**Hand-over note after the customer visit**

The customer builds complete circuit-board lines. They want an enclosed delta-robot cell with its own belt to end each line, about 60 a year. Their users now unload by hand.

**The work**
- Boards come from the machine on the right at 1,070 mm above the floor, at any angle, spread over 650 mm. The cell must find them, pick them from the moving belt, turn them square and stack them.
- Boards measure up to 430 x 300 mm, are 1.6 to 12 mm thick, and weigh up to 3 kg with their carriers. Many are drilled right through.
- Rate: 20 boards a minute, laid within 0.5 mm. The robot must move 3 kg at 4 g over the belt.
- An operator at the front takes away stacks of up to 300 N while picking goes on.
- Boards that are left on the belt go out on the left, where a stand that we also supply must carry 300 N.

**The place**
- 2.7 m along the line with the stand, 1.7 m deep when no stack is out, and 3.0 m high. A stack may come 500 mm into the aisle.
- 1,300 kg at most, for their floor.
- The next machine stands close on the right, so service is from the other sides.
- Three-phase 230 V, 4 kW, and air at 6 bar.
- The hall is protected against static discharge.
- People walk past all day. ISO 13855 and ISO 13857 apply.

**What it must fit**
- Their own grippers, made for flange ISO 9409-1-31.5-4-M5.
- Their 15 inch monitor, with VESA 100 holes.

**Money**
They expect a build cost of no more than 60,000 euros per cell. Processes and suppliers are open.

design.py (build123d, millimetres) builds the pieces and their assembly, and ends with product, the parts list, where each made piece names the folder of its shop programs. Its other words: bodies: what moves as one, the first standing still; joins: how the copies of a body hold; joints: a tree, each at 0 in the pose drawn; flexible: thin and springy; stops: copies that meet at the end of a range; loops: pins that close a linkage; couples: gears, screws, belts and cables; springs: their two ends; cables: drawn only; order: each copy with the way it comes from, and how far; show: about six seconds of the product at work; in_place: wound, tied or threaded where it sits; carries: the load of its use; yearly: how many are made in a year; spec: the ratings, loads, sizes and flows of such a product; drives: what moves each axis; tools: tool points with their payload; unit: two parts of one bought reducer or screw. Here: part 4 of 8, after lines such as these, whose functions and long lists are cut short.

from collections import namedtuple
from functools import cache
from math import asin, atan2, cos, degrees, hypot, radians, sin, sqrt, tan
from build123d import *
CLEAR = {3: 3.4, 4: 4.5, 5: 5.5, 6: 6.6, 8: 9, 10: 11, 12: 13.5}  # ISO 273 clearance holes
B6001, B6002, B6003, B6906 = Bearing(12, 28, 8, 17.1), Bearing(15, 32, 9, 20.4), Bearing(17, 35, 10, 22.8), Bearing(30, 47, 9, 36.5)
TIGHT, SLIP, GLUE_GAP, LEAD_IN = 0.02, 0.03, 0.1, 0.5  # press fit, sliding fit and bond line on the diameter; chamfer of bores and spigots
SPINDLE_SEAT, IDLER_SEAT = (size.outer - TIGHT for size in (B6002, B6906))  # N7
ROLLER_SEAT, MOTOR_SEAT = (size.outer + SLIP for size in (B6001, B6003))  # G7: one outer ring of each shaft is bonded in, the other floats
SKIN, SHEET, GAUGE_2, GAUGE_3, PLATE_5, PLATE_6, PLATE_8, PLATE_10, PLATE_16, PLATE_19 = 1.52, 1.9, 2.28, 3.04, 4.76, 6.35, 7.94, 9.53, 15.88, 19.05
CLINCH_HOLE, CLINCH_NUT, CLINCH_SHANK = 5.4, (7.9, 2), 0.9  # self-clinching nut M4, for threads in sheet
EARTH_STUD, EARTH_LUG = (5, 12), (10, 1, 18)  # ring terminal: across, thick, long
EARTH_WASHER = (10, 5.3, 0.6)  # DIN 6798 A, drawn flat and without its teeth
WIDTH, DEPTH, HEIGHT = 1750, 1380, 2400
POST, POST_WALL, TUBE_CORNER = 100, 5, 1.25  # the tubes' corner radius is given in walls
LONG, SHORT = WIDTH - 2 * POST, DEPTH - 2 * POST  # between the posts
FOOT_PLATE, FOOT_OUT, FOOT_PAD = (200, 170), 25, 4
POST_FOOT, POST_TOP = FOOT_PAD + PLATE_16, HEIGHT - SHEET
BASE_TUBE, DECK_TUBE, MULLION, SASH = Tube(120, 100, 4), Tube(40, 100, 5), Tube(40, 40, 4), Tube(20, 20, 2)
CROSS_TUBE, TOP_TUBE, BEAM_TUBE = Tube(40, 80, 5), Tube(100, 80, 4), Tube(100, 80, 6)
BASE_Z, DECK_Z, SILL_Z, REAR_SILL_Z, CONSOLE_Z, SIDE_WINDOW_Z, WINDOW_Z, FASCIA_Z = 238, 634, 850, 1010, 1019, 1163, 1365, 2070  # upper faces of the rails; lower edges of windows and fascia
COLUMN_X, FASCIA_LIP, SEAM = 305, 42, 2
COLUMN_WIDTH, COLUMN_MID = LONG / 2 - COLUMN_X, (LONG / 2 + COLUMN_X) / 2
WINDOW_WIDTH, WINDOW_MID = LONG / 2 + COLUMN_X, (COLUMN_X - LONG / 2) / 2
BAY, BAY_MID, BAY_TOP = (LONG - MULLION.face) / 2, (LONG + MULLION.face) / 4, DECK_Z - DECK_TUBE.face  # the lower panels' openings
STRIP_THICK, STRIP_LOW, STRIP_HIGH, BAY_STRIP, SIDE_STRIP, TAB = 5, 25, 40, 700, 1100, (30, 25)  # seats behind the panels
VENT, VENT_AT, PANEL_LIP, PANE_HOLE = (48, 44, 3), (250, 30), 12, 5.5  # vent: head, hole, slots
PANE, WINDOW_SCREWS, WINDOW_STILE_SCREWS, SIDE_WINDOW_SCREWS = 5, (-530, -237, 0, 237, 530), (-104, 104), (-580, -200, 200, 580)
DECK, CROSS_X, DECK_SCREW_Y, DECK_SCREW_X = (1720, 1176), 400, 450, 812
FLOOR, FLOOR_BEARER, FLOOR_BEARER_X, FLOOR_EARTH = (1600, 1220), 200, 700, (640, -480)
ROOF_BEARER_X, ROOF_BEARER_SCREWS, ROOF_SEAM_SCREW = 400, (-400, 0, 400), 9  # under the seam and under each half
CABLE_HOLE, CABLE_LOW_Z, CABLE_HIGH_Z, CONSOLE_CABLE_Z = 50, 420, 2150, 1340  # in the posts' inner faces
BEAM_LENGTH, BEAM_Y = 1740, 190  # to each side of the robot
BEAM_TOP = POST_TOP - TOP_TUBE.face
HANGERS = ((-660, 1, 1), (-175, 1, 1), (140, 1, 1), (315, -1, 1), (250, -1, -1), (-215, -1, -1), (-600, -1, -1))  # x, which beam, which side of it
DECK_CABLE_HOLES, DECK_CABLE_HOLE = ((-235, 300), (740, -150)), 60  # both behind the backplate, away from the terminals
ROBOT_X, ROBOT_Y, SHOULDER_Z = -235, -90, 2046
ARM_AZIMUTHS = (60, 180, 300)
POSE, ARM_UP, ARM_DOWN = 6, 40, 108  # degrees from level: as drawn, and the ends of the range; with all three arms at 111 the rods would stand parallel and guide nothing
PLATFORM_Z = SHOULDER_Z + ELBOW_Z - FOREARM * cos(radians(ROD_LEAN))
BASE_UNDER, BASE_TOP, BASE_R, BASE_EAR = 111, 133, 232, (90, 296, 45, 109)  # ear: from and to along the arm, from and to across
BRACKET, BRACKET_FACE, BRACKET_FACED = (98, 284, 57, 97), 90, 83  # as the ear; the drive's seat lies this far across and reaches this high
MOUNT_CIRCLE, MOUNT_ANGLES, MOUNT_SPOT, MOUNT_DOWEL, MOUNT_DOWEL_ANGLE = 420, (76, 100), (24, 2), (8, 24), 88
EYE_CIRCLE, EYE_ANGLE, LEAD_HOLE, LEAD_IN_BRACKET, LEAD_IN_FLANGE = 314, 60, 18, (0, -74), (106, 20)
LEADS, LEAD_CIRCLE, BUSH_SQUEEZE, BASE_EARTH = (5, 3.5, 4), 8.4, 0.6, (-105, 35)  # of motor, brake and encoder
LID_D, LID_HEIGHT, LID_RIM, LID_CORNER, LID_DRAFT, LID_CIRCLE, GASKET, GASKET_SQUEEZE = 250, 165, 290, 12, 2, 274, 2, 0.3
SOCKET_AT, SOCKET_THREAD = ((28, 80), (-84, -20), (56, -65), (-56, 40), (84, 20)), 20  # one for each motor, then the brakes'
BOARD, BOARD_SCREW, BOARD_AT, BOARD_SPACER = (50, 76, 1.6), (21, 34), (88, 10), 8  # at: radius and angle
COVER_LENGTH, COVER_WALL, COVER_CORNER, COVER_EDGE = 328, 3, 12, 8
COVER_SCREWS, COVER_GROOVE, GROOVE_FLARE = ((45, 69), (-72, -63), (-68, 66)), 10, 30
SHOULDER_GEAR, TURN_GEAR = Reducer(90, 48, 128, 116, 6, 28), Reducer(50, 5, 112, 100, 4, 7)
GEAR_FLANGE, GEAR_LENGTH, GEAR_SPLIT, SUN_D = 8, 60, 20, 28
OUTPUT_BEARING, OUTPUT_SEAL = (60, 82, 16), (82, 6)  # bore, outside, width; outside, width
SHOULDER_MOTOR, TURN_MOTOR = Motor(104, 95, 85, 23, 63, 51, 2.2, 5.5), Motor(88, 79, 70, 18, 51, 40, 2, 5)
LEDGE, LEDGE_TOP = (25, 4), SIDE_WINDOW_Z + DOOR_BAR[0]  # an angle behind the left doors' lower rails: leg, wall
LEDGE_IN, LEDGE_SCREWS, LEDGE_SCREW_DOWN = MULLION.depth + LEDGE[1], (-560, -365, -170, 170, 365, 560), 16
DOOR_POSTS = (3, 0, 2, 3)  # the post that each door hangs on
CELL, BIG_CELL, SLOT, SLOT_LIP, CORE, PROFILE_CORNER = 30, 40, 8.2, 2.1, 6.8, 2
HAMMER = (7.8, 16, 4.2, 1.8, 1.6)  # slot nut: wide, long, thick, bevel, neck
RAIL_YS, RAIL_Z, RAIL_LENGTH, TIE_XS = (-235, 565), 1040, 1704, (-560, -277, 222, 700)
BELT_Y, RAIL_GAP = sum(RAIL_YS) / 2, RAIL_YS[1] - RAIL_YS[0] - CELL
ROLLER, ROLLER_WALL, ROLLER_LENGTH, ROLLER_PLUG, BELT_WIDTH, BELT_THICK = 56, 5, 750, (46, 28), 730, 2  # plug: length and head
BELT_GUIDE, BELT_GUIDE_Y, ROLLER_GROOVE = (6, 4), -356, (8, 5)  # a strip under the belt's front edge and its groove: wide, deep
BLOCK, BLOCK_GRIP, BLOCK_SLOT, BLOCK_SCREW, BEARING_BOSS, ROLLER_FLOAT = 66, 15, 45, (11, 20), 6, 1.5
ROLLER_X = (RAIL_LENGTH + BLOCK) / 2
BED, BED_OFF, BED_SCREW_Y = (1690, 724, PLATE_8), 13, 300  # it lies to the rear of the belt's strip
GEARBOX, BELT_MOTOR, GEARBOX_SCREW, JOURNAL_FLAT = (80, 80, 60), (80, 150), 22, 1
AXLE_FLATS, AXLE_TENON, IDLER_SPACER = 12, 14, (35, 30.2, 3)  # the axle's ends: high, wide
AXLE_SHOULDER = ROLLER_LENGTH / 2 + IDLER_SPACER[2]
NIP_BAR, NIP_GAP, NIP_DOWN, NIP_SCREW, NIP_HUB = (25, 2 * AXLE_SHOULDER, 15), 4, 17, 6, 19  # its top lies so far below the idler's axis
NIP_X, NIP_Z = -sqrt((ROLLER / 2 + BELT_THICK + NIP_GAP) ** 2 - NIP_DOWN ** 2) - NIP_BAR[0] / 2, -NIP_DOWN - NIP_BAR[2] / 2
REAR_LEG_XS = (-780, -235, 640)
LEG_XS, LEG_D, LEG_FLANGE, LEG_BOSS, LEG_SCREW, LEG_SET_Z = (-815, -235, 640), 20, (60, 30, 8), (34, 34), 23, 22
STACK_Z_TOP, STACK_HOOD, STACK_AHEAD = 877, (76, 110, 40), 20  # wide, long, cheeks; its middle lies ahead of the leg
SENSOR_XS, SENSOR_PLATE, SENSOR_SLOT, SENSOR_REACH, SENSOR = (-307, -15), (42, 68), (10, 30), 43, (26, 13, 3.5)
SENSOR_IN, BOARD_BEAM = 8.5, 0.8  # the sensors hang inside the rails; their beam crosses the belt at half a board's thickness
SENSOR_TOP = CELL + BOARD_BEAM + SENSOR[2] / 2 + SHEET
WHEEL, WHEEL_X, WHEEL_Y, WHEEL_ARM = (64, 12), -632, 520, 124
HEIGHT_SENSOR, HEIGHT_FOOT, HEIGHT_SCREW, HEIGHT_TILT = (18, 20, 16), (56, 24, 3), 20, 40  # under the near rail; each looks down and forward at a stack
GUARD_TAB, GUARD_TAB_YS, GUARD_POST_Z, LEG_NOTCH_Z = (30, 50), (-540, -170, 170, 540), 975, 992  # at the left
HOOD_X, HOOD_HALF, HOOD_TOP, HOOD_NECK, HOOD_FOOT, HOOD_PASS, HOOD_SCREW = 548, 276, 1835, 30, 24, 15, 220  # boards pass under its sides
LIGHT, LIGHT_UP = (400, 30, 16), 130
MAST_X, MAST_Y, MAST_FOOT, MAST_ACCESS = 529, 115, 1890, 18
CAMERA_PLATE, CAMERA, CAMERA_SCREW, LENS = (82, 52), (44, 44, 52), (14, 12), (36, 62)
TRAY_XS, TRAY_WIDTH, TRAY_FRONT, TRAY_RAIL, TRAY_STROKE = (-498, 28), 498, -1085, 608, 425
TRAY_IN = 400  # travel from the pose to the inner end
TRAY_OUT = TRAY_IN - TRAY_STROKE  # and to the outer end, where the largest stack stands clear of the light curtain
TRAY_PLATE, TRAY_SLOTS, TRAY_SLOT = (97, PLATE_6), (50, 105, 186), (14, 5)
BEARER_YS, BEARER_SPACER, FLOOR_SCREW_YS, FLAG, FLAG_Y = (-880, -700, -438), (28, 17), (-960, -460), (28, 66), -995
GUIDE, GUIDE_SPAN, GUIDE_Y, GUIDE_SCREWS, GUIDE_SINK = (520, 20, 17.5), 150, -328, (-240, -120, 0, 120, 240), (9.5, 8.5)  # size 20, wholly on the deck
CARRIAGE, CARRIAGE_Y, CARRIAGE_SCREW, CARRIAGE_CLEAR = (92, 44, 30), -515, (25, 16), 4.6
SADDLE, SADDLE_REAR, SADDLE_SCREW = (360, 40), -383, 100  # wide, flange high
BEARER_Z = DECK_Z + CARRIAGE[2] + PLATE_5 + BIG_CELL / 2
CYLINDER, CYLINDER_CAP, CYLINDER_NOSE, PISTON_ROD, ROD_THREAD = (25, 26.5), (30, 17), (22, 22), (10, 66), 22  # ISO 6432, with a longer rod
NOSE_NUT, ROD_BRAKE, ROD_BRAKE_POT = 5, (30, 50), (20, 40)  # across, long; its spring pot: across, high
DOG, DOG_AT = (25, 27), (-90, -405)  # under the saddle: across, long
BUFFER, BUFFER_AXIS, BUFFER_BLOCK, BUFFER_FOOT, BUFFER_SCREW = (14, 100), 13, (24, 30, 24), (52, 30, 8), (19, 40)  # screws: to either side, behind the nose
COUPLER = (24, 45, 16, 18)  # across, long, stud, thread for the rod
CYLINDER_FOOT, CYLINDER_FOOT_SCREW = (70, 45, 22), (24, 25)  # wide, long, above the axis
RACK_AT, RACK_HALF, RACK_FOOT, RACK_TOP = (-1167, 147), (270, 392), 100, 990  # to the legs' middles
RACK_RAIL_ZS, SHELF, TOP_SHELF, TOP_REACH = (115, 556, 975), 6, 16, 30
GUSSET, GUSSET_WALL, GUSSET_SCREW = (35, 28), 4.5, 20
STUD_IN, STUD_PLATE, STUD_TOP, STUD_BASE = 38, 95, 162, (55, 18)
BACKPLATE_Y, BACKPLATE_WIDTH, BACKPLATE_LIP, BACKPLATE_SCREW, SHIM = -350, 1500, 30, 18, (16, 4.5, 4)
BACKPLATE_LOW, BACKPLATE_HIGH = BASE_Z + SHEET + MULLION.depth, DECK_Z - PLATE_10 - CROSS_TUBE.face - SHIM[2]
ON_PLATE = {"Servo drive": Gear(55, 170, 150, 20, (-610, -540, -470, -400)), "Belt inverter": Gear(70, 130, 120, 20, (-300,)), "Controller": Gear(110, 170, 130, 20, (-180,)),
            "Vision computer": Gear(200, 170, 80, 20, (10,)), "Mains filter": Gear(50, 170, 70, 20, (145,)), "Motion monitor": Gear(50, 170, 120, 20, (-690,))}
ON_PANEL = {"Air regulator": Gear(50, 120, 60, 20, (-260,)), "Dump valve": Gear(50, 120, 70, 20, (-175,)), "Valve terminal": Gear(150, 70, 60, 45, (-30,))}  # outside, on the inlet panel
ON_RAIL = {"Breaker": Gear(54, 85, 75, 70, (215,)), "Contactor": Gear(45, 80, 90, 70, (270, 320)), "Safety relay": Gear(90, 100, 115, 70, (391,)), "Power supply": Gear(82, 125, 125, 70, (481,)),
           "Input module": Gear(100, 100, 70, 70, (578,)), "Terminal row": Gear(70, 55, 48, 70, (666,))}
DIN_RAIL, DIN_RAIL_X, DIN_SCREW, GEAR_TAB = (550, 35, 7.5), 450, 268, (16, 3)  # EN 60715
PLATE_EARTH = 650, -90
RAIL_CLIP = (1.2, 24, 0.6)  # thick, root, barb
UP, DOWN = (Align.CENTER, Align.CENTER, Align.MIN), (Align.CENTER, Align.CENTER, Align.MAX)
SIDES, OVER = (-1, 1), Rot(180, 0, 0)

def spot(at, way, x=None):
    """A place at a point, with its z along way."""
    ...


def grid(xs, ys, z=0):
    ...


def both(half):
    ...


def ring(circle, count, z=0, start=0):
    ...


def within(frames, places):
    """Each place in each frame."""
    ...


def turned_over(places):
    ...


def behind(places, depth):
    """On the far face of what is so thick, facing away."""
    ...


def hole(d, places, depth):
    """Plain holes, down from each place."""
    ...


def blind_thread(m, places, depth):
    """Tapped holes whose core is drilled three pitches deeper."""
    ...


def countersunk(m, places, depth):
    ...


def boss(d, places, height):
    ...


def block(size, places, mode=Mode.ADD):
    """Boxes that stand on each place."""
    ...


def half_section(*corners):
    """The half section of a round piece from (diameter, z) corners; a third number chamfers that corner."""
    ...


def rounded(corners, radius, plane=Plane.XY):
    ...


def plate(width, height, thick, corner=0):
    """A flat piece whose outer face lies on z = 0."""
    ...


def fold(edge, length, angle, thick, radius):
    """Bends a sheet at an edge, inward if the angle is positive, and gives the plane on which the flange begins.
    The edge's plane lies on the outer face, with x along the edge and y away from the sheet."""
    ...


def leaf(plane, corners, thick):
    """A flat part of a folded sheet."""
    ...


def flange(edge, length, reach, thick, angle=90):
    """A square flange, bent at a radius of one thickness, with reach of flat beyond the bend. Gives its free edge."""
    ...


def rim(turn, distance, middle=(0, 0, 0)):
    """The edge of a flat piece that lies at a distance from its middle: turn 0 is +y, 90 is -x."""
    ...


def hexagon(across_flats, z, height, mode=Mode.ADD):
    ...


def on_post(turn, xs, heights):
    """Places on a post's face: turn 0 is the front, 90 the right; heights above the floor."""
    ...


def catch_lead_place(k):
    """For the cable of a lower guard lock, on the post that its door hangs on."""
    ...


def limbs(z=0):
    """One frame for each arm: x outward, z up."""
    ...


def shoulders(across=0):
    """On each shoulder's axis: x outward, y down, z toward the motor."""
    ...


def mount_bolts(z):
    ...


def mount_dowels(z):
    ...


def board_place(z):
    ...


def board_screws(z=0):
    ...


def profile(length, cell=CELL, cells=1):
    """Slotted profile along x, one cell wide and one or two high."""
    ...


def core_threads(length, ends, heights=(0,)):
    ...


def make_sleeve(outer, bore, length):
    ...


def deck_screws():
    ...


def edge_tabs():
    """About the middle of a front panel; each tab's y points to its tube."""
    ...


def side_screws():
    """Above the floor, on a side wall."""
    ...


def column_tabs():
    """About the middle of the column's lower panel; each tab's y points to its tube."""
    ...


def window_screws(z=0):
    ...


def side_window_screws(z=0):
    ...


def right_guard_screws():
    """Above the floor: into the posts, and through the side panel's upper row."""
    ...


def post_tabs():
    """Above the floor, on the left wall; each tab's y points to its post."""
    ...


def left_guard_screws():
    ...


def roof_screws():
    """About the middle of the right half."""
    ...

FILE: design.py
# ================================================================ conveyor
@cache
def make_slot_nut():
    """Hammer head; the slot runs along x, and its lips lie on z = 0."""
    wide, long, thick, bevel, neck = HAMMER
    with BuildPart() as nut:
        for length, high in ((long, -thick), (wide, neck)):
            with BuildSketch() as plan:
                Rectangle(wide, length)
                fillet([v for v in plan.vertices() if v.X * v.Y > 0], 0.45 * wide)
            extrude(amount=high)
        for y in both(long / 2):
            with Locations(Pos(0, y, -thick) * Rot(45, 0, 0)):
                Box(wide, bevel * sqrt(2), bevel * sqrt(2), mode=Mode.SUBTRACT)
        Hole(3)
    return nut.part


@cache
def make_conveyor_rail():
    with BuildPart() as rail:
        profile(RAIL_LENGTH, cells=2)
        core_threads(RAIL_LENGTH, SIDES, both(CELL / 2))
        hole(CLEAR[8], [spot((x, CELL / 2, 0), (0, 1, 0)) for x in TIE_XS], CELL)
    return rail.part


@cache
def make_conveyor_tie():
    with BuildPart() as tie:
        profile(RAIL_GAP, BIG_CELL)
        core_threads(RAIL_GAP, SIDES)
    return tie.part


def block_screws(x):
    return [spot((x, 0, z), (1, 0, 0)) for z in both(CELL / 2)]


def face_screws(x):
    return [spot((x, y, z), (1, 0, 0)) for y in both(BLOCK_SCREW[0]) for z in both(BLOCK_SCREW[1])]


def rail_block(thick):
    """Lengthens a 30 x 60 profile along +x; more thickness lies toward +y."""
    block((BLOCK, thick, 2 * CELL), [Pos(BLOCK / 2, (thick - CELL) / 2, -CELL)])
    with Locations(*block_screws(BLOCK)):
        CounterBoreHole(CLEAR[8] / 2, 7, BLOCK - BLOCK_GRIP)


@cache
def make_end_block():
    """Holds the idler's axle in its slot; on a tray it carries the front plate."""
    with BuildPart() as end:
        rail_block(CELL)
        with BuildSketch(Plane.XZ):
            with Locations((BLOCK / 2, 0)):
                SlotOverall(BLOCK_SLOT, AXLE_FLATS + 0.2)
        extrude(amount=CELL, both=True, mode=Mode.SUBTRACT)
        with Locations(spot((BLOCK, 0, 0), (1, 0, 0))):
            CounterBoreHole(CLEAR[6] / 2, 5.5, 7, BLOCK / 2)
        blind_thread(4, face_screws(BLOCK), 10)
    return end.part


@cache
def make_bearing_block():
    """The front bearing is bonded on its seat's floor; the rear one floats"""
    seat = [spot((BLOCK / 2, CELL / 2 + BEARING_BOSS, 0), (0, 1, 0))]
    with BuildPart() as end:
        rail_block(CELL + BEARING_BOSS)
        hole(ROLLER_SEAT, seat, B6001.width + ROLLER_FLOAT)
        hole(B6001.split + 5, seat, B6001.width + ROLLER_FLOAT + 1)
        hole(B6001.bore + 2, seat, CELL + BEARING_BOSS)
        blind_thread(6, [spot((BLOCK / 2 + x, -CELL / 2, 0), (0, -1, 0)) for x in both(GEARBOX_SCREW)], 13)
    return end.part


def bed_screws(z=0):
    return grid(TIE_XS, both(BED_SCREW_Y), z)


def make_slider_bed():
    """Aluminium like the rails, so that it grows with them; screwed to every tie"""
    with BuildPart() as bed:
        with BuildSketch():
            with Locations((0, BED_OFF)):
                RectangleRounded(*BED[:2], 5)
        extrude(amount=-BED[2])
        countersunk(6, bed_screws(), BED[2])
    return bed.part


@cache
def make_roller_tube():
    return make_sleeve(ROLLER, ROLLER - 2 * ROLLER_WALL, ROLLER_LENGTH - 2 * ROLLER_PLUG[1])


def groove_zs():
    """The flanks of the groove for the belt's strip, from the roller's end."""
    return [-ROLLER_LENGTH / 2 - BELT_GUIDE_Y + z for z in both(ROLLER_GROOVE[0] / 2)]


def plug_corners(grooved=True):
    """Origin: the roller's end, with z outward."""
    seat, floor, (inner, outer) = ROLLER - 2 * ROLLER_WALL - GLUE_GAP, ROLLER - 2 * ROLLER_GROOVE[1], groove_zs()
    groove = [(ROLLER, inner), (floor, inner), (floor, outer), (ROLLER, outer)] * grooved
    return [(seat, -ROLLER_PLUG[0], LEAD_IN), (seat, -ROLLER_PLUG[1]), (ROLLER, -ROLLER_PLUG[1]), *groove, (ROLLER, 0, LEAD_IN)]


@cache
def make_idler_plug():
    bore, relief = B6906.bore + 3, B6906.split + 6
    with BuildPart() as plug:
        revolve(half_section((bore, -ROLLER_PLUG[0]), *plug_corners(), (IDLER_SEAT, 0, LEAD_IN), (IDLER_SEAT, -B6906.width), (relief, -B6906.width),
                             (relief, -B6906.width - 1), (bore, -B6906.width - 1)), Axis.Z)
    return plug.part


def journal_shoulder(driven):
    return (RAIL_GAP - ROLLER_LENGTH) / 2 - BEARING_BOSS + ROLLER_FLOAT * driven


def make_journal(driven):
    """The drive roller's end; the front one reaches into the gearbox with a flat."""
    room = (RAIL_GAP - ROLLER_LENGTH) / 2
    shoulder, seat = journal_shoulder(driven), B6001.bore + 0.01
    end = room + CELL + GEARBOX[2] - 10 if driven else shoulder + B6001.width + 2
    with BuildPart() as journal:
        revolve(half_section((0, -ROLLER_PLUG[0]), *plug_corners(driven), (B6001.split - 1, 0), (B6001.split - 1, shoulder), (seat, shoulder), (seat, shoulder + B6001.width),
                             (B6001.bore - 0.03, shoulder + B6001.width + 0.5), (B6001.bore - 0.03, end, LEAD_IN), (0, end)), Axis.Z)
        if driven:
            block((2 * JOURNAL_FLAT, B6001.bore, end), [Pos(B6001.bore / 2, 0, room + CELL - 2)], Mode.SUBTRACT)
    return journal.part


def make_idler_axle():
    """Under the belt's 880 N a bearing it slopes 2 arcmin against the tube."""
    length, d = RAIL_GAP + 2 * CELL, B6906.bore
    tenon = length / 2 - AXLE_SHOULDER
    with BuildPart() as axle:
        Cylinder(d / 2, 2 * AXLE_SHOULDER)
        block((AXLE_TENON, AXLE_FLATS, tenon), [Pos(0, 0, AXLE_SHOULDER), Pos(0, 0, -length / 2)])
        hole(6, [spot((AXLE_TENON / 2, 0, z), (1, 0, 0)) for z in both((length - CELL) / 2)], AXLE_TENON)
    return axle.part


def nip_screws():
    return [spot((x, s * AXLE_SHOULDER, 0), (0, s, 0)) for s in SIDES for x in both(NIP_SCREW)]


def make_nip_bar():
    """Keeps fingers from under the idler, wherever the rack stands"""
    with BuildPart() as bar:
        Box(*NIP_BAR)
        blind_thread(5, nip_screws(), 16)
    return bar.part


@cache
def make_nip_cheek():
    """Sits on the axle's tenon, so that the bar keeps its gap when the belt is tensioned. Origin: on the axle"""
    (far, near), (low, high) = ([middle + s for s in both(size / 2)] for middle, size in ((NIP_X, NIP_BAR[0]), (NIP_Z, NIP_BAR[2])))
    with BuildPart() as cheek:
        extrude(rounded([(NIP_HUB, NIP_HUB), (-NIP_HUB, NIP_HUB), (far, high), (far, low), (near, low), (NIP_HUB, -NIP_HUB)], 3), amount=GAUGE_3, dir=(0, 0, -1))
        block((AXLE_TENON + 0.3, AXLE_FLATS + 0.3, GAUGE_3), [Pos(0, 0, -GAUGE_3)], Mode.SUBTRACT)
        hole(CLEAR[5], grid([NIP_X + x for x in both(NIP_SCREW)], [NIP_Z]), GAUGE_3)
    return cheek.part


def make_belt():
    """It is drawn in and hot-spliced in place. The strip under its front edge runs in both rollers' grooves and holds it to 1 mm either way."""
    with BuildPart() as belt:
        with BuildSketch(Plane.XZ):
            SlotCenterToCenter(2 * ROLLER_X, ROLLER + 2 * BELT_THICK)
            SlotCenterToCenter(2 * ROLLER_X, ROLLER, mode=Mode.SUBTRACT)
        extrude(amount=BELT_WIDTH / 2, both=True)
        with BuildSketch(Plane.XZ.offset(-BELT_GUIDE_Y)):
            SlotCenterToCenter(2 * ROLLER_X, ROLLER + BELT_THICK)
            SlotCenterToCenter(2 * ROLLER_X, ROLLER - 2 * BELT_GUIDE[1], mode=Mode.SUBTRACT)
        extrude(amount=BELT_GUIDE[0] / 2, both=True)
    return belt.part


def make_gear_motor():
    """Origin: on the hollow shaft, at the mounting face."""
    with BuildPart() as motor:
        with BuildSketch():
            RectangleRounded(*GEARBOX[:2], 8)
        extrude(amount=GEARBOX[2])
        boss(BELT_MOTOR[0], [spot((-GEARBOX[0] / 2, 0, BELT_MOTOR[0] / 2 + 8), (-1, 0, 0))], BELT_MOTOR[1])
        revolve(half_section((0, 0), (20.1, 0), (20.1, 10), (30.1, 10), (30.1, 40), (20.1, 40), (20.1, GEARBOX[2]), (0, GEARBOX[2])), Axis.Z, mode=Mode.SUBTRACT)
        hole(CLEAR[6], grid(both(GEARBOX_SCREW), [0], GEARBOX[2]), GEARBOX[2])
    return motor.part


def make_gear_motor_hub():
    with BuildPart() as hub:
        revolve(half_section((B6001.bore, 1), (20, 1), (20, 10.1), (30, 10.1), (30, 39.9), (20, 39.9), (20, GEARBOX[2]), (B6001.bore, GEARBOX[2])), Axis.Z)
        block((2 * JOURNAL_FLAT - 0.04, 7, GEARBOX[2] - 1), [Pos(B6001.bore / 2, 0, 1)])
    return hub.part


@cache
def make_leg_flange():
    with BuildPart() as flange_part:
        block(LEG_FLANGE, [Pos()])
        block((LEG_BOSS[0], LEG_FLANGE[1], LEG_BOSS[1]), [Pos()])
        Hole(LEG_D / 2 + 0.02)
        hole(CLEAR[6], grid(both(LEG_SCREW), [0], LEG_FLANGE[2]), LEG_FLANGE[2])
        hole(6, [leg_set_screw(LEG_FLANGE[1] / 2)], LEG_FLANGE[1] / 2)
    return flange_part.part


def leg_feet(z=0, turn=-90):
    """The front legs, whose feet lie across the belt, then the rear ones."""
    return within(grid(LEG_XS, RAIL_YS[:1], z), [Rot(0, 0, turn)]) + within(grid(REAR_LEG_XS, RAIL_YS[1:], z), [Rot(0, 0, 180)])


def leg_set_screw(out):
    return spot((0, out, LEG_SET_Z), (0, 1, 0))


@cache
def make_conveyor_leg():
    with BuildPart() as leg:
        Cylinder(LEG_D / 2, RAIL_Z - CELL - DECK_Z, align=UP)
    return leg.part


def stack_sensors(z=0):
    return [Pos(x, -STACK_HOOD[1] / 2, z) * Rot(0, 0, 90) for x in both(LEG_SCREW)]


@cache
def make_stack_hood():
    """The front one's two sensors look down at the trays' rims and tell that a tray is in. Origin: on top, on the leg's axis."""
    wide, long, cheek = STACK_HOOD
    half = wide / 2 - 2 * GAUGE_3
    with BuildPart() as hood:
        leaf(Plane((0, -STACK_AHEAD, 0)), [(-half, -long / 2), (half, -long / 2), (half, long / 2), (-half, long / 2)], GAUGE_3)
        for s in SIDES:
            root = fold(rim(90 * s, half, (0, -STACK_AHEAD)), long, 90, GAUGE_3, GAUGE_3)
            leaf(root, [(-s * long / 2, 0), (s * long / 2, 0), (s * long / 2, cheek - 2 * GAUGE_3), (s * long / 4, cheek - 2 * GAUGE_3), (-s * long / 2, 3 * GAUGE_3)], GAUGE_3)
        hole(LEG_D + 0.5, [Pos()], GAUGE_3)
        hole(CLEAR[6], grid(both(LEG_SCREW), [0]), GAUGE_3)
        hole(CLEAR[3], stack_sensors(), GAUGE_3)
    return hood.part


@cache
def make_sensor_bracket():
    """Origin: on its outer face, level with the rail's middle."""
    (wide, high), top = SENSOR_PLATE, SENSOR_TOP
    with BuildPart() as bracket:
        leaf(Plane.XY, [(-wide / 2, top - high), (wide / 2, top - high), (wide / 2, top - 2 * SHEET), (-wide / 2, top - 2 * SHEET)], SHEET)
        flange(rim(0, top - 2 * SHEET), wide, SENSOR_REACH, SHEET)
        with BuildSketch():
            with Locations(*grid(both(SENSOR_SLOT[0]), [-CELL / 3])):
                SlotOverall(SENSOR_SLOT[1], CLEAR[6], rotation=90)
        extrude(amount=-SHEET, mode=Mode.SUBTRACT)
        hole(CLEAR[3], [sensor_place()], SHEET)
    return bracket.part


def sensor_place():
    return spot((0, SENSOR_TOP, -SHEET - CELL - SENSOR_IN), (0, 1, 0), (1, 0, 0))


@cache
def make_flat_sensor():
    with BuildPart() as sensor:
        plate(*SENSOR, 1)
        hole(3, [Pos()], SENSOR[2])
    return sensor.part


@cache
def make_board_sensor():
    """Sender or receiver; its lens looks along +y."""
    with BuildPart() as sensor:
        add(make_flat_sensor())
        hole(1.5, [spot((0, SENSOR[1] / 2, -SENSOR[2] / 2), (0, 1, 0))], 0.5)
    return sensor.part


@cache
def make_height_sensor():
    """Origin: on the rail's underside, with z downward and y forward."""
    wide, long, high = HEIGHT_SENSOR
    with BuildPart() as sensor:
        block(HEIGHT_FOOT, [Pos()])
        block((wide + 4, HEIGHT_FOOT[1], high - 2), [Pos()])
        with Locations(Pos(0, 0, high) * Rot(-HEIGHT_TILT, 0, 0)):
            Box(*HEIGHT_SENSOR)
        hole(CLEAR[6], grid(both(HEIGHT_SCREW), [0], HEIGHT_FOOT[2]), HEIGHT_FOOT[2])
    return sensor.part


def make_wheel_arm():
    """Foot, sprung arm and encoder. Origin: on the rail's top, under the pivot."""
    radius, across = WHEEL[0] / 2, RAIL_YS[1] - WHEEL_Y
    with BuildPart() as arm:
        block((56, 24, 4), [Pos()])
        block((16, 24, radius + 12), [Pos()])
        with BuildSketch(Plane.XZ.offset(10)):
            SlotCenterPoint((WHEEL_ARM / 2, radius), (0, radius), 22)
        extrude(amount=across - WHEEL[1] / 2 - 11)
        boss(38, [spot((WHEEL_ARM, -10, radius), (0, 1, 0))], 30)
        boss(6, [spot((WHEEL_ARM, -10, radius), (0, -1, 0))], across + WHEEL[1] / 2 - 9.9)
        boss(12, [spot((WHEEL_ARM, -across - WHEEL[1] / 2 - 0.1, radius), (0, -1, 0))], 3)
        hole(CLEAR[6], grid(both(20), [0], 4), 4)
    return arm.part


def make_measuring_wheel():
    with BuildPart() as wheel:
        Cylinder(WHEEL[0] / 2, WHEEL[1])
        Hole(3.03)
        hole(11, ring(38, 6, WHEEL[1] / 2), WHEEL[1])
    return wheel.part


# ================================================================ hood and camera; the hood's origin is on the belt under its middle
def hood_corner(z):
    """Half the room inside the hood at a height, along and across the belt."""
    share = z / (HOOD_TOP - RAIL_Z - CELL)
    return HOOD_HALF + (HOOD_NECK - HOOD_HALF) * share, RAIL_GAP / 2 + (HOOD_NECK - RAIL_GAP / 2) * share


@cache
def make_hood_front():
    high, foot = HOOD_TOP - RAIL_Z - CELL, 2 * HOOD_HALF - 4
    slope = degrees(atan2(high, RAIL_GAP / 2 - HOOD_NECK))
    bend = 2 * SKIN * tan(radians(slope / 2))  # the bend's share of foot and wall
    edge = -RAIL_GAP / 2 - bend
    with BuildPart() as front:
        leaf(Plane.XY.offset(SKIN), [(-foot / 2, edge - HOOD_FOOT), (foot / 2, edge - HOOD_FOOT), (foot / 2, edge), (-foot / 2, edge)], SKIN)
        wall = fold(Plane((0, edge, SKIN)), foot, -slope, SKIN, SKIN)
        length, start = high / sin(radians(slope)) - bend, hood_corner(bend * sin(radians(slope)))[0]
        leaf(wall, [(-start, 0), (start, 0), (HOOD_NECK, length), (-HOOD_NECK, length)], SKIN)
        hole(CLEAR[6], grid(both(HOOD_SCREW), [-(RAIL_GAP + CELL) / 2], SKIN), SKIN)
    return front.part


@cache
def make_hood_side():
    """Flat; origin: on its inner face, at the middle of the lower edge."""
    length = hypot(HOOD_TOP - RAIL_Z - CELL - HOOD_PASS, hood_corner(HOOD_PASS)[0] - HOOD_NECK)
    half = hood_corner(HOOD_PASS)[1]
    with BuildPart() as side:
        leaf(Plane.XY.offset(SKIN), [(-half, 0), (half, 0), (HOOD_NECK, length), (-HOOD_NECK, length)], SKIN)
    return side.part


@cache
def make_light_bar():
    with BuildPart() as bar:
        plate(*LIGHT, 3)
    return bar.part


def make_camera_mast():
    length = BEAM_TOP - BEAM_TUBE.face - MAST_FOOT
    with BuildPart() as mast:
        profile(length, BIG_CELL)
        core_threads(length, [1])
    return mast.part


def mast_screws(z=0):
    return grid([(CAMERA_PLATE[0] - BIG_CELL) / 2], both(CAMERA_SCREW[0]), z)


def camera_screws(z=0):
    return grid([(CAMERA_PLATE[0] - BIG_CELL) / 2 + MAST_X - HOOD_X - CAMERA_SCREW[1] - 2], both(CAMERA_SCREW[0]), z)


def make_camera_plate():
    """Seen from the rear."""
    with BuildPart() as holder:
        plate(*CAMERA_PLATE, PLATE_8, 2)
        countersunk(6, mast_screws(), PLATE_8)
        hole(CLEAR[4], camera_screws(), PLATE_8)
    return holder.part


def camera_threads():
    return [spot((CAMERA_SCREW[1] + 2, -CAMERA[1] / 2, CAMERA[2] / 2 + z), (0, -1, 0)) for z in both(CAMERA_SCREW[0])]


def make_camera():
    with BuildPart() as camera:
        block(CAMERA, [Pos()])
        hole(25.4, [OVER], 5)
        hole(4, camera_threads(), 8)
    return camera.part


def make_lens():
    d, length = LENS
    with BuildPart() as lens:
        revolve(half_section((0, 4), (25.4, 4), (25.4, 0), (d - 4, 0), (d - 4, -10), (d, -10), (d, -24), (d - 4, -24), (d - 4, -34), (d, -34), (d, -length, 1), (0, -length)), Axis.Z)
    return lens.part


# ================================================================ trays
def guide_section(play):
    wide, high = GUIDE[1] / 2 + play, GUIDE[2] + play
    side = [(wide, 0), (wide, 5), (wide - 2.7, 7.5), (wide - 2.7, 10), (wide, 12.5), (wide, high)]
    with BuildSketch() as section:
        Polygon(*side, *[(-y, z) for y, z in side[::-1]], align=None)
    return Plane.YZ * section.sketch


@cache
def make_guide_rail():
    with BuildPart() as rail:
        extrude(guide_section(0), amount=GUIDE[0] / 2, both=True)
        with Locations(*grid(GUIDE_SCREWS, [0], GUIDE[2])):
            CounterBoreHole(3, GUIDE_SINK[0] / 2, GUIDE_SINK[1])
    return rail.part


def carriage_screws(z):
    return grid(both(CARRIAGE_SCREW[0]), both(CARRIAGE_SCREW[1]), z)


@cache
def make_guide_carriage():
    with BuildPart() as carriage:
        block((*CARRIAGE[:2], CARRIAGE[2] - CARRIAGE_CLEAR), [Pos(0, 0, CARRIAGE_CLEAR)])
        extrude(guide_section(0.03), amount=CARRIAGE[0], both=True, mode=Mode.SUBTRACT)
        hole(5, carriage_screws(CARRIAGE[2]), 7)
    return carriage.part


def carriages(z=0):
    return [Pos(x, CARRIAGE_Y, z) * Rot(0, 0, 90) for x in both(GUIDE_SPAN)]


def saddle_screws(z=0):
    return grid(both(SADDLE_SCREW), BEARER_YS[1:], z)


@cache
def make_tray_saddle():
    """Joins carriages, bearers and piston rod; z = 0 is its top, y as in the cell."""
    half, front, edge = SADDLE[0] / 2, BEARER_YS[1] - BIG_CELL / 2, SADDLE_REAR - 2 * PLATE_5
    with BuildPart() as saddle:
        leaf(Plane.XY, [(-half, front), (half, front), (half, edge), (-half, edge)], PLATE_5)
        flange(rim(0, edge), SADDLE[0], SADDLE[1] - PLATE_5, PLATE_5, -90)
        hole(CLEAR[5], within(carriages(), carriage_screws(0)), PLATE_5)
        hole(CLEAR[6], saddle_screws(), PLATE_5)
        hole(CLEAR[8], [Pos(*DOG_AT)], PLATE_5)
        hole(CLEAR[10], [spot((0, SADDLE_REAR, BIG_CELL / 2), (0, 1, 0))], PLATE_5)
    return saddle.part


@cache
def make_tray_dog():
    """Runs against a buffer at each end of the stroke"""
    with BuildPart() as dog:
        Cylinder(DOG[0] / 2, DOG[1], align=DOWN)
        Hole(4)
    return dog.part


def buffers(z=0):
    """At each buffer's nose, with y toward its tail."""
    x, y = DOG_AT
    return within(grid(TRAY_XS, [0], z), [Pos(x, y - DOG[0] / 2 + TRAY_OUT) * Rot(0, 0, 180), Pos(x, y + DOG[0] / 2 + TRAY_IN)])


def buffer_screws(z=0):
    return grid(both(BUFFER_SCREW[0]), BUFFER_SCREW[1:], z)


@cache
def make_tray_buffer():
    """Stops a full tray from 0.3 m/s over 20 mm, at 0.23 g. It is drawn with its plunger pushed home"""
    d, long = BUFFER
    with BuildPart() as buffer:
        block(BUFFER_FOOT, [Pos(0, BUFFER_SCREW[1])])
        block(BUFFER_BLOCK, [Pos(0, BUFFER_SCREW[1])])
        boss(d - 3, [spot((0, 0, BUFFER_AXIS), (0, 1, 0))], long)
        boss(d, [spot((0, long, BUFFER_AXIS), (0, -1, 0))], long - 8)
        hole(CLEAR[5], buffer_screws(BUFFER_FOOT[2]), BUFFER_FOOT[2])
    return buffer.part


@cache
def make_tray_bearer():
    with BuildPart() as bearer:
        profile(TRAY_WIDTH, BIG_CELL)
        hole(CLEAR[6], grid(both((TRAY_WIDTH - CELL) / 2), [0], BIG_CELL / 2), BIG_CELL)
    return bearer.part


@cache
def make_tray_rail():
    with BuildPart() as rail:
        profile(TRAY_RAIL, cells=2)
        core_threads(TRAY_RAIL, [1], both(CELL / 2))
    return rail.part


@cache
def make_tray_plate():
    """Origin: on its face, level with the rails' middle."""
    high, thick = TRAY_PLATE
    ends = grid(both((TRAY_WIDTH - CELL) / 2), [0])
    with BuildPart() as front:
        with BuildSketch():
            with Locations((0, high / 2 - CELL)):
                RectangleRounded(TRAY_WIDTH, high, 1)
            with Locations(*grid([s * x for s in SIDES for x in TRAY_SLOTS], [-TRAY_SLOT[0] / 2])):
                SlotOverall(*TRAY_SLOT, rotation=90, mode=Mode.SUBTRACT)
        extrude(amount=-thick)
        hole(14, ends, thick)
        hole(CLEAR[4], within(ends, grid(both(BLOCK_SCREW[0]), both(BLOCK_SCREW[1]))), thick)
    return front.part


def floor_screws(z=0):
    return grid(both((TRAY_WIDTH - CELL) / 2), FLOOR_SCREW_YS, z)


@cache
def make_tray_floor():
    """y as in the cell."""
    half, front = TRAY_WIDTH / 2, TRAY_FRONT + TRAY_PLATE[1]
    with BuildPart() as floor:
        leaf(Plane.XY, [(-half, front + 1), (half, front + 1), (half, front + BLOCK + TRAY_RAIL), (-half, front + BLOCK + TRAY_RAIL)], GAUGE_3)
        hole(CLEAR[6], floor_screws(), GAUGE_3)
    return floor.part


@cache
def make_tray_flag():
    with BuildPart() as flag:
        plate(*FLAG, GAUGE_3, 2)
        hole(CLEAR[6], [Pos(0, CELL / 2 + 5)], GAUGE_3)
    return flag.part


@cache
def make_cylinder_barrel():
    """Origin: the shoulder behind the nose; the rod points to +z."""
    (bore, outer), (cap, cap_length), (nose, nose_length) = CYLINDER, CYLINDER_CAP, CYLINDER_NOSE
    floor = -cap_length - TRAY_STROKE - 20
    with BuildPart() as barrel:
        revolve(half_section((0, floor - cap_length), (cap, floor - cap_length, 1), (cap, floor), (outer, floor), (outer, -cap_length), (cap, -cap_length), (cap, 0), (nose, 0),
                             (nose, nose_length, 1), (PISTON_ROD[0] + 0.05, nose_length), (PISTON_ROD[0] + 0.05, -cap_length), (bore + 0.05, -cap_length), (bore + 0.05, floor), (0, floor)), Axis.Z)
    return barrel.part


@cache
def make_piston_rod():
    face, tip = TRAY_OUT - CYLINDER_CAP[1], PISTON_ROD[1] + TRAY_IN + ROD_THREAD
    with BuildPart() as rod:
        revolve(half_section((0, face - 20), (CYLINDER[0], face - 20), (CYLINDER[0], face), (PISTON_ROD[0], face), (PISTON_ROD[0], tip, 0.8), (0, tip)), Axis.Z)
    return rod.part


@cache
def make_rod_brake():
    """Screws on the cylinder's nose; its spring grips the rod unless air lifts it"""
    (d, long), deep = ROD_BRAKE, CYLINDER_NOSE[1] - PLATE_5 - NOSE_NUT + 1
    with BuildPart() as brake:
        Cylinder(d / 2, long, align=UP)
        boss(ROD_BRAKE_POT[0], [spot((0, 0, long - d / 2), (1, 0, 0))], ROD_BRAKE_POT[1])
        Hole(PISTON_ROD[0] / 2 + 0.05)
        hole(CYLINDER_NOSE[0], [OVER], deep)
    return brake.part


@cache
def make_rod_coupler():
    """Lets the piston rod find its own line; its stud and its housing are one solid"""
    d, long, stud, deep = COUPLER
    with BuildPart() as coupler:
        revolve(half_section((0, -stud), (10, -stud, 0.8), (10, 0), (d - 6, 0), (d - 6, 8), (d, 8, 1), (d, long, 1), (10, long), (10, long - deep), (0, long - deep)), Axis.Z)
    return coupler.part


@cache
def make_cylinder_foot():
    """Origin: on the deck under the cylinder's shoulder."""
    wide, long, above = CYLINDER_FOOT
    axis = BEARER_Z - DECK_Z
    with BuildPart() as foot:
        leaf(Plane.XY.offset(PLATE_5), [(-wide / 2, PLATE_5), (wide / 2, PLATE_5), (wide / 2, long), (-wide / 2, long)], PLATE_5)
        flange(rim(180, -PLATE_5, (0, 0, PLATE_5)), wide, axis + above - 2 * PLATE_5, PLATE_5, -90)
        hole(CYLINDER_NOSE[0] + 0.5, [spot((0, 0, axis), (0, 1, 0))], PLATE_5)
        hole(CLEAR[6], grid(both(CYLINDER_FOOT_SCREW[0]), [CYLINDER_FOOT_SCREW[1]], PLATE_5), PLATE_5)
    return foot.part


# ================================================================ transfer rack
@cache
def make_rack_leg():
    with BuildPart() as leg:
        profile(RACK_TOP - RACK_FOOT)
        core_threads(RACK_TOP - RACK_FOOT, SIDES)
    return leg.part


@cache
def make_rack_rail(half):
    with BuildPart() as rail:
        profile(2 * half - CELL)
    return rail.part


def gusset_screws():
    return [Pos(GUSSET_SCREW, 0), spot((0, 0, GUSSET_SCREW), (1, 0, 0), (0, 0, 1))]

@cache
def make_gusset():
    side, wide = GUSSET
    with BuildPart() as gusset:
        with BuildSketch(Plane.XZ):
            Polygon((0, 0), (side, 0), (side, GUSSET_WALL + 1), (GUSSET_WALL + 1, side), (0, side), align=None)
        extrude(amount=wide / 2, both=True)
        block((side, wide - 6, side), [Pos(GUSSET_WALL + side / 2, 0, GUSSET_WALL)], Mode.SUBTRACT)
        hole(CLEAR[6], within(gusset_screws(), [Pos(0, 0, GUSSET_WALL)]), GUSSET_WALL)
    return gusset.part


def rack_legs(z=0):
    return grid(both(RACK_HALF[0]), both(RACK_HALF[1]), z)


def make_rack_shelf():
    with BuildPart() as shelf:
        with BuildSketch():
            Rectangle(*[2 * half + CELL for half in RACK_HALF])
            with Locations(*rack_legs()):
                RectangleRounded(CELL + 6, CELL + 6, 4, mode=Mode.SUBTRACT)
        extrude(amount=-SHELF)
    return shelf.part


def make_rack_top():
    """It reaches under the belt's end."""
    with BuildPart() as top:
        with BuildSketch():
            with Locations((TOP_REACH / 2, 0)):
                RectangleRounded(2 * RACK_HALF[0] + CELL + TOP_REACH, 2 * RACK_HALF[1] + CELL, 2)
        extrude(amount=-TOP_SHELF)
        countersunk(8, rack_legs(), TOP_SHELF)
    return top.part


@cache
def make_stud_plate():
    """Origin: on the leg's axis; it bears on both rails."""
    near, far = -CELL / 2, STUD_PLATE - CELL / 2
    with BuildPart() as corner:
        extrude(rounded([(near, near), (far, near), (far, CELL), (CELL, far), (near, far)], 3), amount=-PLATE_10)
        hole(CLEAR[8], [Pos()], PLATE_10)
        hole(12, [Pos(STUD_IN, STUD_IN)], PLATE_10)
    return corner.part


@cache
def make_foot_base():
    d, high = STUD_BASE
    with BuildPart() as base:
        revolve(half_section((0, 0), (d, 0), (d, 6), (0.7 * d, 14), (22, high), (0, high)), Axis.Z)
    return base.part


@cache
def make_foot_stud():
    with BuildPart() as stud:
        hexagon(17, STUD_BASE[1], 9)
        revolve(half_section((0, STUD_BASE[1]), (12, STUD_BASE[1]), (12, STUD_TOP, 1), (0, STUD_TOP)), Axis.Z)
    return stud.part


# ================================================================ electrical cabinet; z = 0 is the backplate's face
def gear_screws(gear, z=0):
    return grid([0], both((gear.high + GEAR_TAB[0]) / 2), z)


def gear_places(gear):
    return grid(gear.xs, [gear.y])


def rail_screws(z=0):
    return grid([DIN_RAIL_X + x for x in both(DIN_SCREW)], [ON_RAIL["Breaker"].y], z)


def backplate_screws(inset):
    half = (BACKPLATE_HIGH - BACKPLATE_LOW) / 2 - inset
    return [spot((x, s * half, -BACKPLATE_SCREW), (0, -s, 0)) for s, reach in zip(SIDES, (FLOOR_BEARER_X, CROSS_X)) for x in both(reach)]


def make_backplate():
    flat = BACKPLATE_HIGH - BACKPLATE_LOW - 4 * SHEET
    with BuildPart() as backplate:
        plate(BACKPLATE_WIDTH, flat, SHEET)
        for turn in (0, 180):
            flange(rim(turn, flat / 2), BACKPLATE_WIDTH, BACKPLATE_LIP - 2 * SHEET, SHEET)
        hole(CLEAR[4], backplate_screws(SHEET), SHEET)
        hole(CLINCH_HOLE, [at for gear in ON_PLATE.values() for at in within(gear_places(gear), gear_screws(gear))] + rail_screws(), SHEET)
        hole(EARTH_STUD[0], [Pos(*PLATE_EARTH)], SHEET)
    return backplate.part


def gear_case(gear):
    """A case whose terminals lie on a step at each end."""
    block((gear.wide, gear.high, 0.7 * gear.deep), [Pos()])
    block((gear.wide, 0.6 * gear.high, gear.deep), [Pos()])


@cache
def make_plate_gear(name):
    gear = {**ON_PLATE, **ON_PANEL}[name]
    with BuildPart() as case:
        gear_case(gear)
        block((gear.wide, gear.high + 2 * GEAR_TAB[0], GEAR_TAB[1]), [Pos()])
        hole(CLEAR[4], gear_screws(gear, GEAR_TAB[1]), GEAR_TAB[1])
    return case.part


@cache
def make_rail_gear(name):
    """Two springy clips reach behind the rail's edges."""
    gear, edge, under = ON_RAIL[name], DIN_RAIL[1] / 2, DIN_RAIL[2] - 1
    thick, root, barb = RAIL_CLIP
    with BuildPart() as case:
        gear_case(gear)
        block((gear.wide, gear.high, DIN_RAIL[2]), [Pos()], Mode.SUBTRACT)
        block((gear.wide, 4 * thick, root), grid([0], both(edge + thick / 2)), Mode.SUBTRACT)
        with BuildSketch(Plane.YZ):
            for s in SIDES:
                clip = [(edge, root), (edge, under), (edge - barb, under), (edge, under - 3), (edge + thick, under - 3), (edge + thick, root)]
                Polygon(*[(s * y, z) for y, z in clip[::s]], align=None)
        extrude(amount=gear.wide / 4, both=True)
    return case.part


def make_din_rail():
    length, wide, high = DIN_RAIL
    side = [(13.5, 0), (13.5, high - 1), (wide / 2, high - 1), (wide / 2, high), (12.5, high), (12.5, 1)]
    with BuildPart() as rail:
        with BuildSketch(Plane.YZ):
            Polygon(*side, *[(-y, z) for y, z in side[::-1]], align=None)
        extrude(amount=length / 2, both=True)
        hole(CLEAR[4], grid(both(DIN_SCREW), [0], 1), 1)
    return rail.part


# ================================================================ where each copy stands
AT = {}

FRONT, RIGHT, REAR, LEFT = (Rot(0, 0, 90 * k) * Pos(0, -(WIDTH if k % 2 else DEPTH) / 2) for k in range(4))
CORNERS = ((-1, -1), (1, -1), (1, 1), (-1, 1))
POSTS = ("Front left post", "Front right post", "Rear right post", "Rear left post")
UPRIGHT = Rot(0, 0, 90)


def on(wall, x, z, out=0):
    """A place on a wall, seen from outside: x to the right, y up, z outward."""
    return wall * Pos(x, -out, z) * Rot(90, 0, 0)


def bays(z, out=0, walls=(FRONT, REAR)):
    return [on(wall, x, z, out) for wall in walls for x in both(BAY_MID)]


FEET = [Pos(x * ((WIDTH - POST) / 2 + FOOT_OUT), y * ((DEPTH - POST) / 2 + FOOT_OUT)) * Rot(90 - 90 * y, 90 - 90 * x, 0) for x, y in CORNERS]  # two lie turned over, so that all anchors are outboard
AT["Foot pad"], AT["Foot plate"] = ([Pos(0, 0, under + thick / 2) * at * Pos(0, 0, thick / 2) for at in FEET] for under, thick in ((0, FOOT_PAD), (FOOT_PAD, PLATE_16)))
AT.update({name: [Pos(x * (WIDTH - POST) / 2, y * (DEPTH - POST) / 2, POST_FOOT)] for name, (x, y) in zip(POSTS, CORNERS)})
AT["Long base rail"] = [on(wall, 0, BASE_Z - BASE_TUBE.face / 2) for wall in (FRONT, REAR)]
AT["Short base rail"] = [on(wall, 0, BASE_Z - BASE_TUBE.face / 2, -SKIN) for wall in (LEFT, RIGHT)]
AT["Floor"] = [Pos(0, 0, BASE_Z + SHEET)]
AT["Floor bearer"] = within(grid(both(FLOOR_BEARER_X), [BACKPLATE_Y + BACKPLATE_SCREW], BACKPLATE_LOW), [UPRIGHT])
AT["Front deck rail"], AT["Rear deck rail"] = ([on(wall, 0, DECK_Z - DECK_TUBE.face / 2)] for wall in (FRONT, REAR))
AT["Side deck rail"] = [on(wall, 0, DECK_Z - PLATE_10 - CROSS_TUBE.face / 2, -SKIN) for wall in (LEFT, RIGHT)]
AT["Cross rail"] = [on(RIGHT, 0, DECK_Z - PLATE_10 - CROSS_TUBE.face / 2, x + (CROSS_TUBE.depth - WIDTH) / 2) for x in both(CROSS_X)]
AT["Bay mullion"] = [on(wall, 0, (BASE_Z + BAY_TOP) / 2) * UPRIGHT for wall in (FRONT, REAR)]
AT["Rear mullion"] = [on(REAR, 0, (DECK_Z + REAR_SILL_Z - MULLION.face) / 2) * UPRIGHT]
AT["Column mullion"] = [on(FRONT, COLUMN_X + MULLION.face / 2, (DECK_Z + CONSOLE_Z - MULLION.face) / 2) * UPRIGHT]
AT["Column rail"] = [on(FRONT, COLUMN_MID, CONSOLE_Z - MULLION.face / 2)]
AT["Side sill"] = [on(wall, 0, SILL_Z - MULLION.face / 2) for wall in (LEFT, RIGHT)]
AT["Rear sill"] = [on(REAR, 0, REAR_SILL_Z - MULLION.face / 2, -SKIN)]
AT["Foot strip"] = bays(BASE_Z + STRIP_HIGH / 2, -SKIN) + bays(DECK_Z + STRIP_HIGH / 2, -SKIN, [REAR])
AT["Head strip"] = bays(BAY_TOP - STRIP_LOW / 2, -SKIN)
AT["Side strip"] = [on(wall, 0, z, -SKIN) for z in (BASE_Z + STRIP_LOW / 2, SILL_Z - MULLION.face - STRIP_LOW / 2) for wall in (LEFT, RIGHT)]
COLUMN_PANEL = on(FRONT, COLUMN_MID + MULLION.face / 2, (DECK_Z + CONSOLE_Z - MULLION.face) / 2)
AT["Panel tab"] = within([COLUMN_PANEL * Pos(0, 0, -SKIN)], column_tabs()) + within(bays((BASE_Z + BAY_TOP) / 2, -SKIN, [FRONT]), edge_tabs())
GUARD_SEAT = on(LEFT, 0, 0, -MULLION.depth)
AT["Panel tab"] += within([GUARD_SEAT], post_tabs())
AT["Guard tab"] = within([GUARD_SEAT], grid(GUARD_TAB_YS, [SILL_Z]))
AT["Door ledge"] = [on(LEFT, 0, LEDGE_TOP, -LEDGE_IN) * Rot(0, 0, 180)]
WINDOW, SIDE_WINDOW = on(FRONT, WINDOW_MID, (WINDOW_Z + FASCIA_Z) / 2), on(RIGHT, 0, (SIDE_WINDOW_Z + FASCIA_Z) / 2)
AT["Window rail"] = within([WINDOW], grid([0], both((FASCIA_Z - WINDOW_Z - SASH.face) / 2)))
AT["Window stile"] = [WINDOW * Pos(x, 0) * UPRIGHT for x in both((WINDOW_WIDTH - SASH.face) / 2)]
AT["Side window rail"] = within([SIDE_WINDOW], grid([0], both((FASCIA_Z - SIDE_WINDOW_Z - SASH.face) / 2)))
AT["Side window stile"] = [SIDE_WINDOW * Pos(x, 0) * UPRIGHT for x in both((SHORT - SASH.face) / 2)]
AT["Long top rail"] = [on(wall, 0, POST_TOP - TOP_TUBE.face / 2, -SHEET) for wall in (FRONT, REAR)]
AT["Short top rail"] = [on(wall, 0, POST_TOP - TOP_TUBE.face / 2, -SHEET) for wall in (LEFT, RIGHT)]
AT["Front beam"], AT["Rear beam"] = ([Pos(0, ROBOT_Y + y - BEAM_TUBE.depth / 2, BEAM_TOP - BEAM_TUBE.face / 2) * Rot(90, 0, 0)] for y in both(BEAM_Y))
AT["Robot plate"] = [Pos(ROBOT_X, ROBOT_Y, SHOULDER_Z + BASE_TOP)]
AT["Seam bearer"], AT["Roof bearer"] = ([Pos(x, 0, POST_TOP) * UPRIGHT for x in xs] for xs in ([0], both(ROOF_BEARER_X)))
AT["Ceiling hanger"] = [Pos(x, ROBOT_Y + beam * BEAM_Y + side * BEAM_TUBE.depth / 2, FASCIA_Z + 2 * SHEET) * Rot(0, 0, 90 * side) * Rot(90, 0, 0) for x, beam, side in HANGERS]
AT["Long fascia"] = [on(wall, 0, FASCIA_Z) for wall in (FRONT, REAR)]
AT["Short fascia"] = [on(wall, 0, FASCIA_Z) for wall in (LEFT, RIGHT)]
AT["Front ceiling"] = AT["Rear ceiling"] = [Pos(ROBOT_X, ROBOT_Y, FASCIA_Z + SHEET)]
AT["Deck"] = [Pos(0, 0, DECK_Z)]
AT["Deck screw"] = within(AT["Deck"], deck_screws())
AT["Deck grommet"], AT["Motor grommet"] = ([AT["Deck"][0] * Pos(*at)] for at in DECK_CABLE_HOLES)
AT["Post grommet"] = [AT[POSTS[k]][0] * on_post(turn, [0], [z])[0] for k, turn, z in (*[(k, 180 * (k < 2), CABLE_LOW_Z) for k in range(4)], (2, -90, CABLE_HIGH_Z), (3, 90, CABLE_HIGH_Z))]
AT["Lock grommet"] = [AT[POSTS[post]][0] * catch_lead_place(k)[0] for k, post in enumerate(DOOR_POSTS)]
AT["Front panel"] = bays((BASE_Z + BAY_TOP) / 2, walls=[FRONT])
AT["Vent plug"] = within(AT["Front panel"], [Pos(*VENT_AT)])
AT["Side panel"] = [on(wall, 0, 0) for wall in (LEFT, RIGHT)]
AT["Side screw"] = within(AT["Side panel"][:1], side_screws()) + within(AT["Side panel"][1:], [at for at in side_screws() if at.position.Y < DECK_Z])
AT["Column panel"] = [COLUMN_PANEL]
AT["Column screw"] = within([COLUMN_PANEL], column_tabs())
AT["Front pane"], AT["Side pane"] = [WINDOW * Pos(0, 0, PANE)], [SIDE_WINDOW * Pos(0, 0, PANE)]
AT["Pane screw"] = within([WINDOW], window_screws(PANE)) + within([SIDE_WINDOW], side_window_screws(PANE))
AT["Left guard"] = [GUARD_SEAT * Pos(0, 0, PANE)]
AT["Guard pane screw"] = within(AT["Left guard"], left_guard_screws()) + within([on(RIGHT, 0, 0, PANE)], right_guard_screws())
AT["Left roof"], AT["Right roof"] = ([Rot(0, 0, turn) * Pos(WIDTH / 4, 0, HEIGHT)] for turn in (180, 0))
AT["Roof screw"] = within(AT["Left roof"] + AT["Right roof"], roof_screws())

ROBOT, PLATFORM = Pos(ROBOT_X, ROBOT_Y, SHOULDER_Z), Pos(ROBOT_X, ROBOT_Y, PLATFORM_Z)
SEATS, TURN_SEAT = within([ROBOT], shoulders(BRACKET_FACE)), ROBOT * Pos(0, 0, BASE_TOP)
ARMS = within([ROBOT], within(shoulders(), [Rot(0, 0, -POSE)]))
MOTORS = within(SEATS + [TURN_SEAT], [Pos(0, 0, GEAR_LENGTH)])  # three shoulders, then the turn
SIZES = [SHOULDER_MOTOR] * 3 + [TURN_MOTOR]
AT["Base"] = [ROBOT]
AT["Mount bolt"] = within([ROBOT], turned_over(mount_bolts(BASE_UNDER + MOUNT_SPOT[1])))
AT["Mount dowel"] = within([ROBOT], mount_dowels(BASE_TOP - MOUNT_DOWEL[1] / 2))
AT["Eye bolt"] = within([ROBOT], ring(EYE_CIRCLE, 3, BASE_TOP, ARM_AZIMUTHS[0] + EYE_ANGLE))
AT["Drive socket"] = AT["Drive plug"] = within(SEATS, [Pos(*LEAD_IN_BRACKET)])
AT["Lead bush"] = within([ROBOT], within(limbs(BASE_TOP), [Pos(*LEAD_IN_FLANGE)]))
AT["Earth lug"] = [TURN_SEAT * Pos(*BASE_EARTH)]
AT["Earth screw"] = within(AT["Earth lug"], [Pos(0, 0, EARTH_LUG[1] + EARTH_WASHER[2])])
AT["Lid gasket"], AT["Lid"] = ([TURN_SEAT * Pos(0, 0, z)] for z in (GASKET, GASKET - GASKET_SQUEEZE))
AT["Lid screw"] = within(AT["Lid"], ring(LID_CIRCLE, 6, SKIN))
SOCKETS = within(AT["Lid"], [Pos(*at, LID_HEIGHT) for at in SOCKET_AT])
AT["Power socket"], AT["Signal socket"] = AT["Power plug"], AT["Signal plug"] = SOCKETS[:4], SOCKETS[4:]
AT["Socket nut"] = behind(SOCKETS, SKIN)
AT["Brake board"] = [ROBOT * board_place(BASE_TOP + BOARD_SPACER)]
AT["Board spacer"], AT["Board screw"] = (within(AT["Brake board"], board_screws(z)) for z in (-BOARD_SPACER, BOARD[2]))
AT["Reducer case"] = AT["Reducer sun"] = AT["Drive cover"] = SEATS
AT["Cover screw"] = within(SEATS, [Pos(*at, COVER_WALL) for at in COVER_SCREWS])
AT["Reducer output"] = within(ARMS, [Pos(0, 0, BRACKET_FACE)])
AT["Output seal"], AT["Output bearing"] = (within(SEATS, [Pos(0, 0, z - SHOULDER_GEAR.reach)]) for z in (0, OUTPUT_SEAL[1]))
AT["Reducer screw"] = within(SEATS, ring(SHOULDER_GEAR.circle, SHOULDER_GEAR.bolts, GEAR_FLANGE))
AT["Turn reducer case"] = AT["Turn reducer output"] = AT["Turn reducer sun"] = [TURN_SEAT]
AT["Turn reducer screw"] = within([TURN_SEAT], ring(TURN_GEAR.circle, TURN_GEAR.bolts, GEAR_FLANGE))
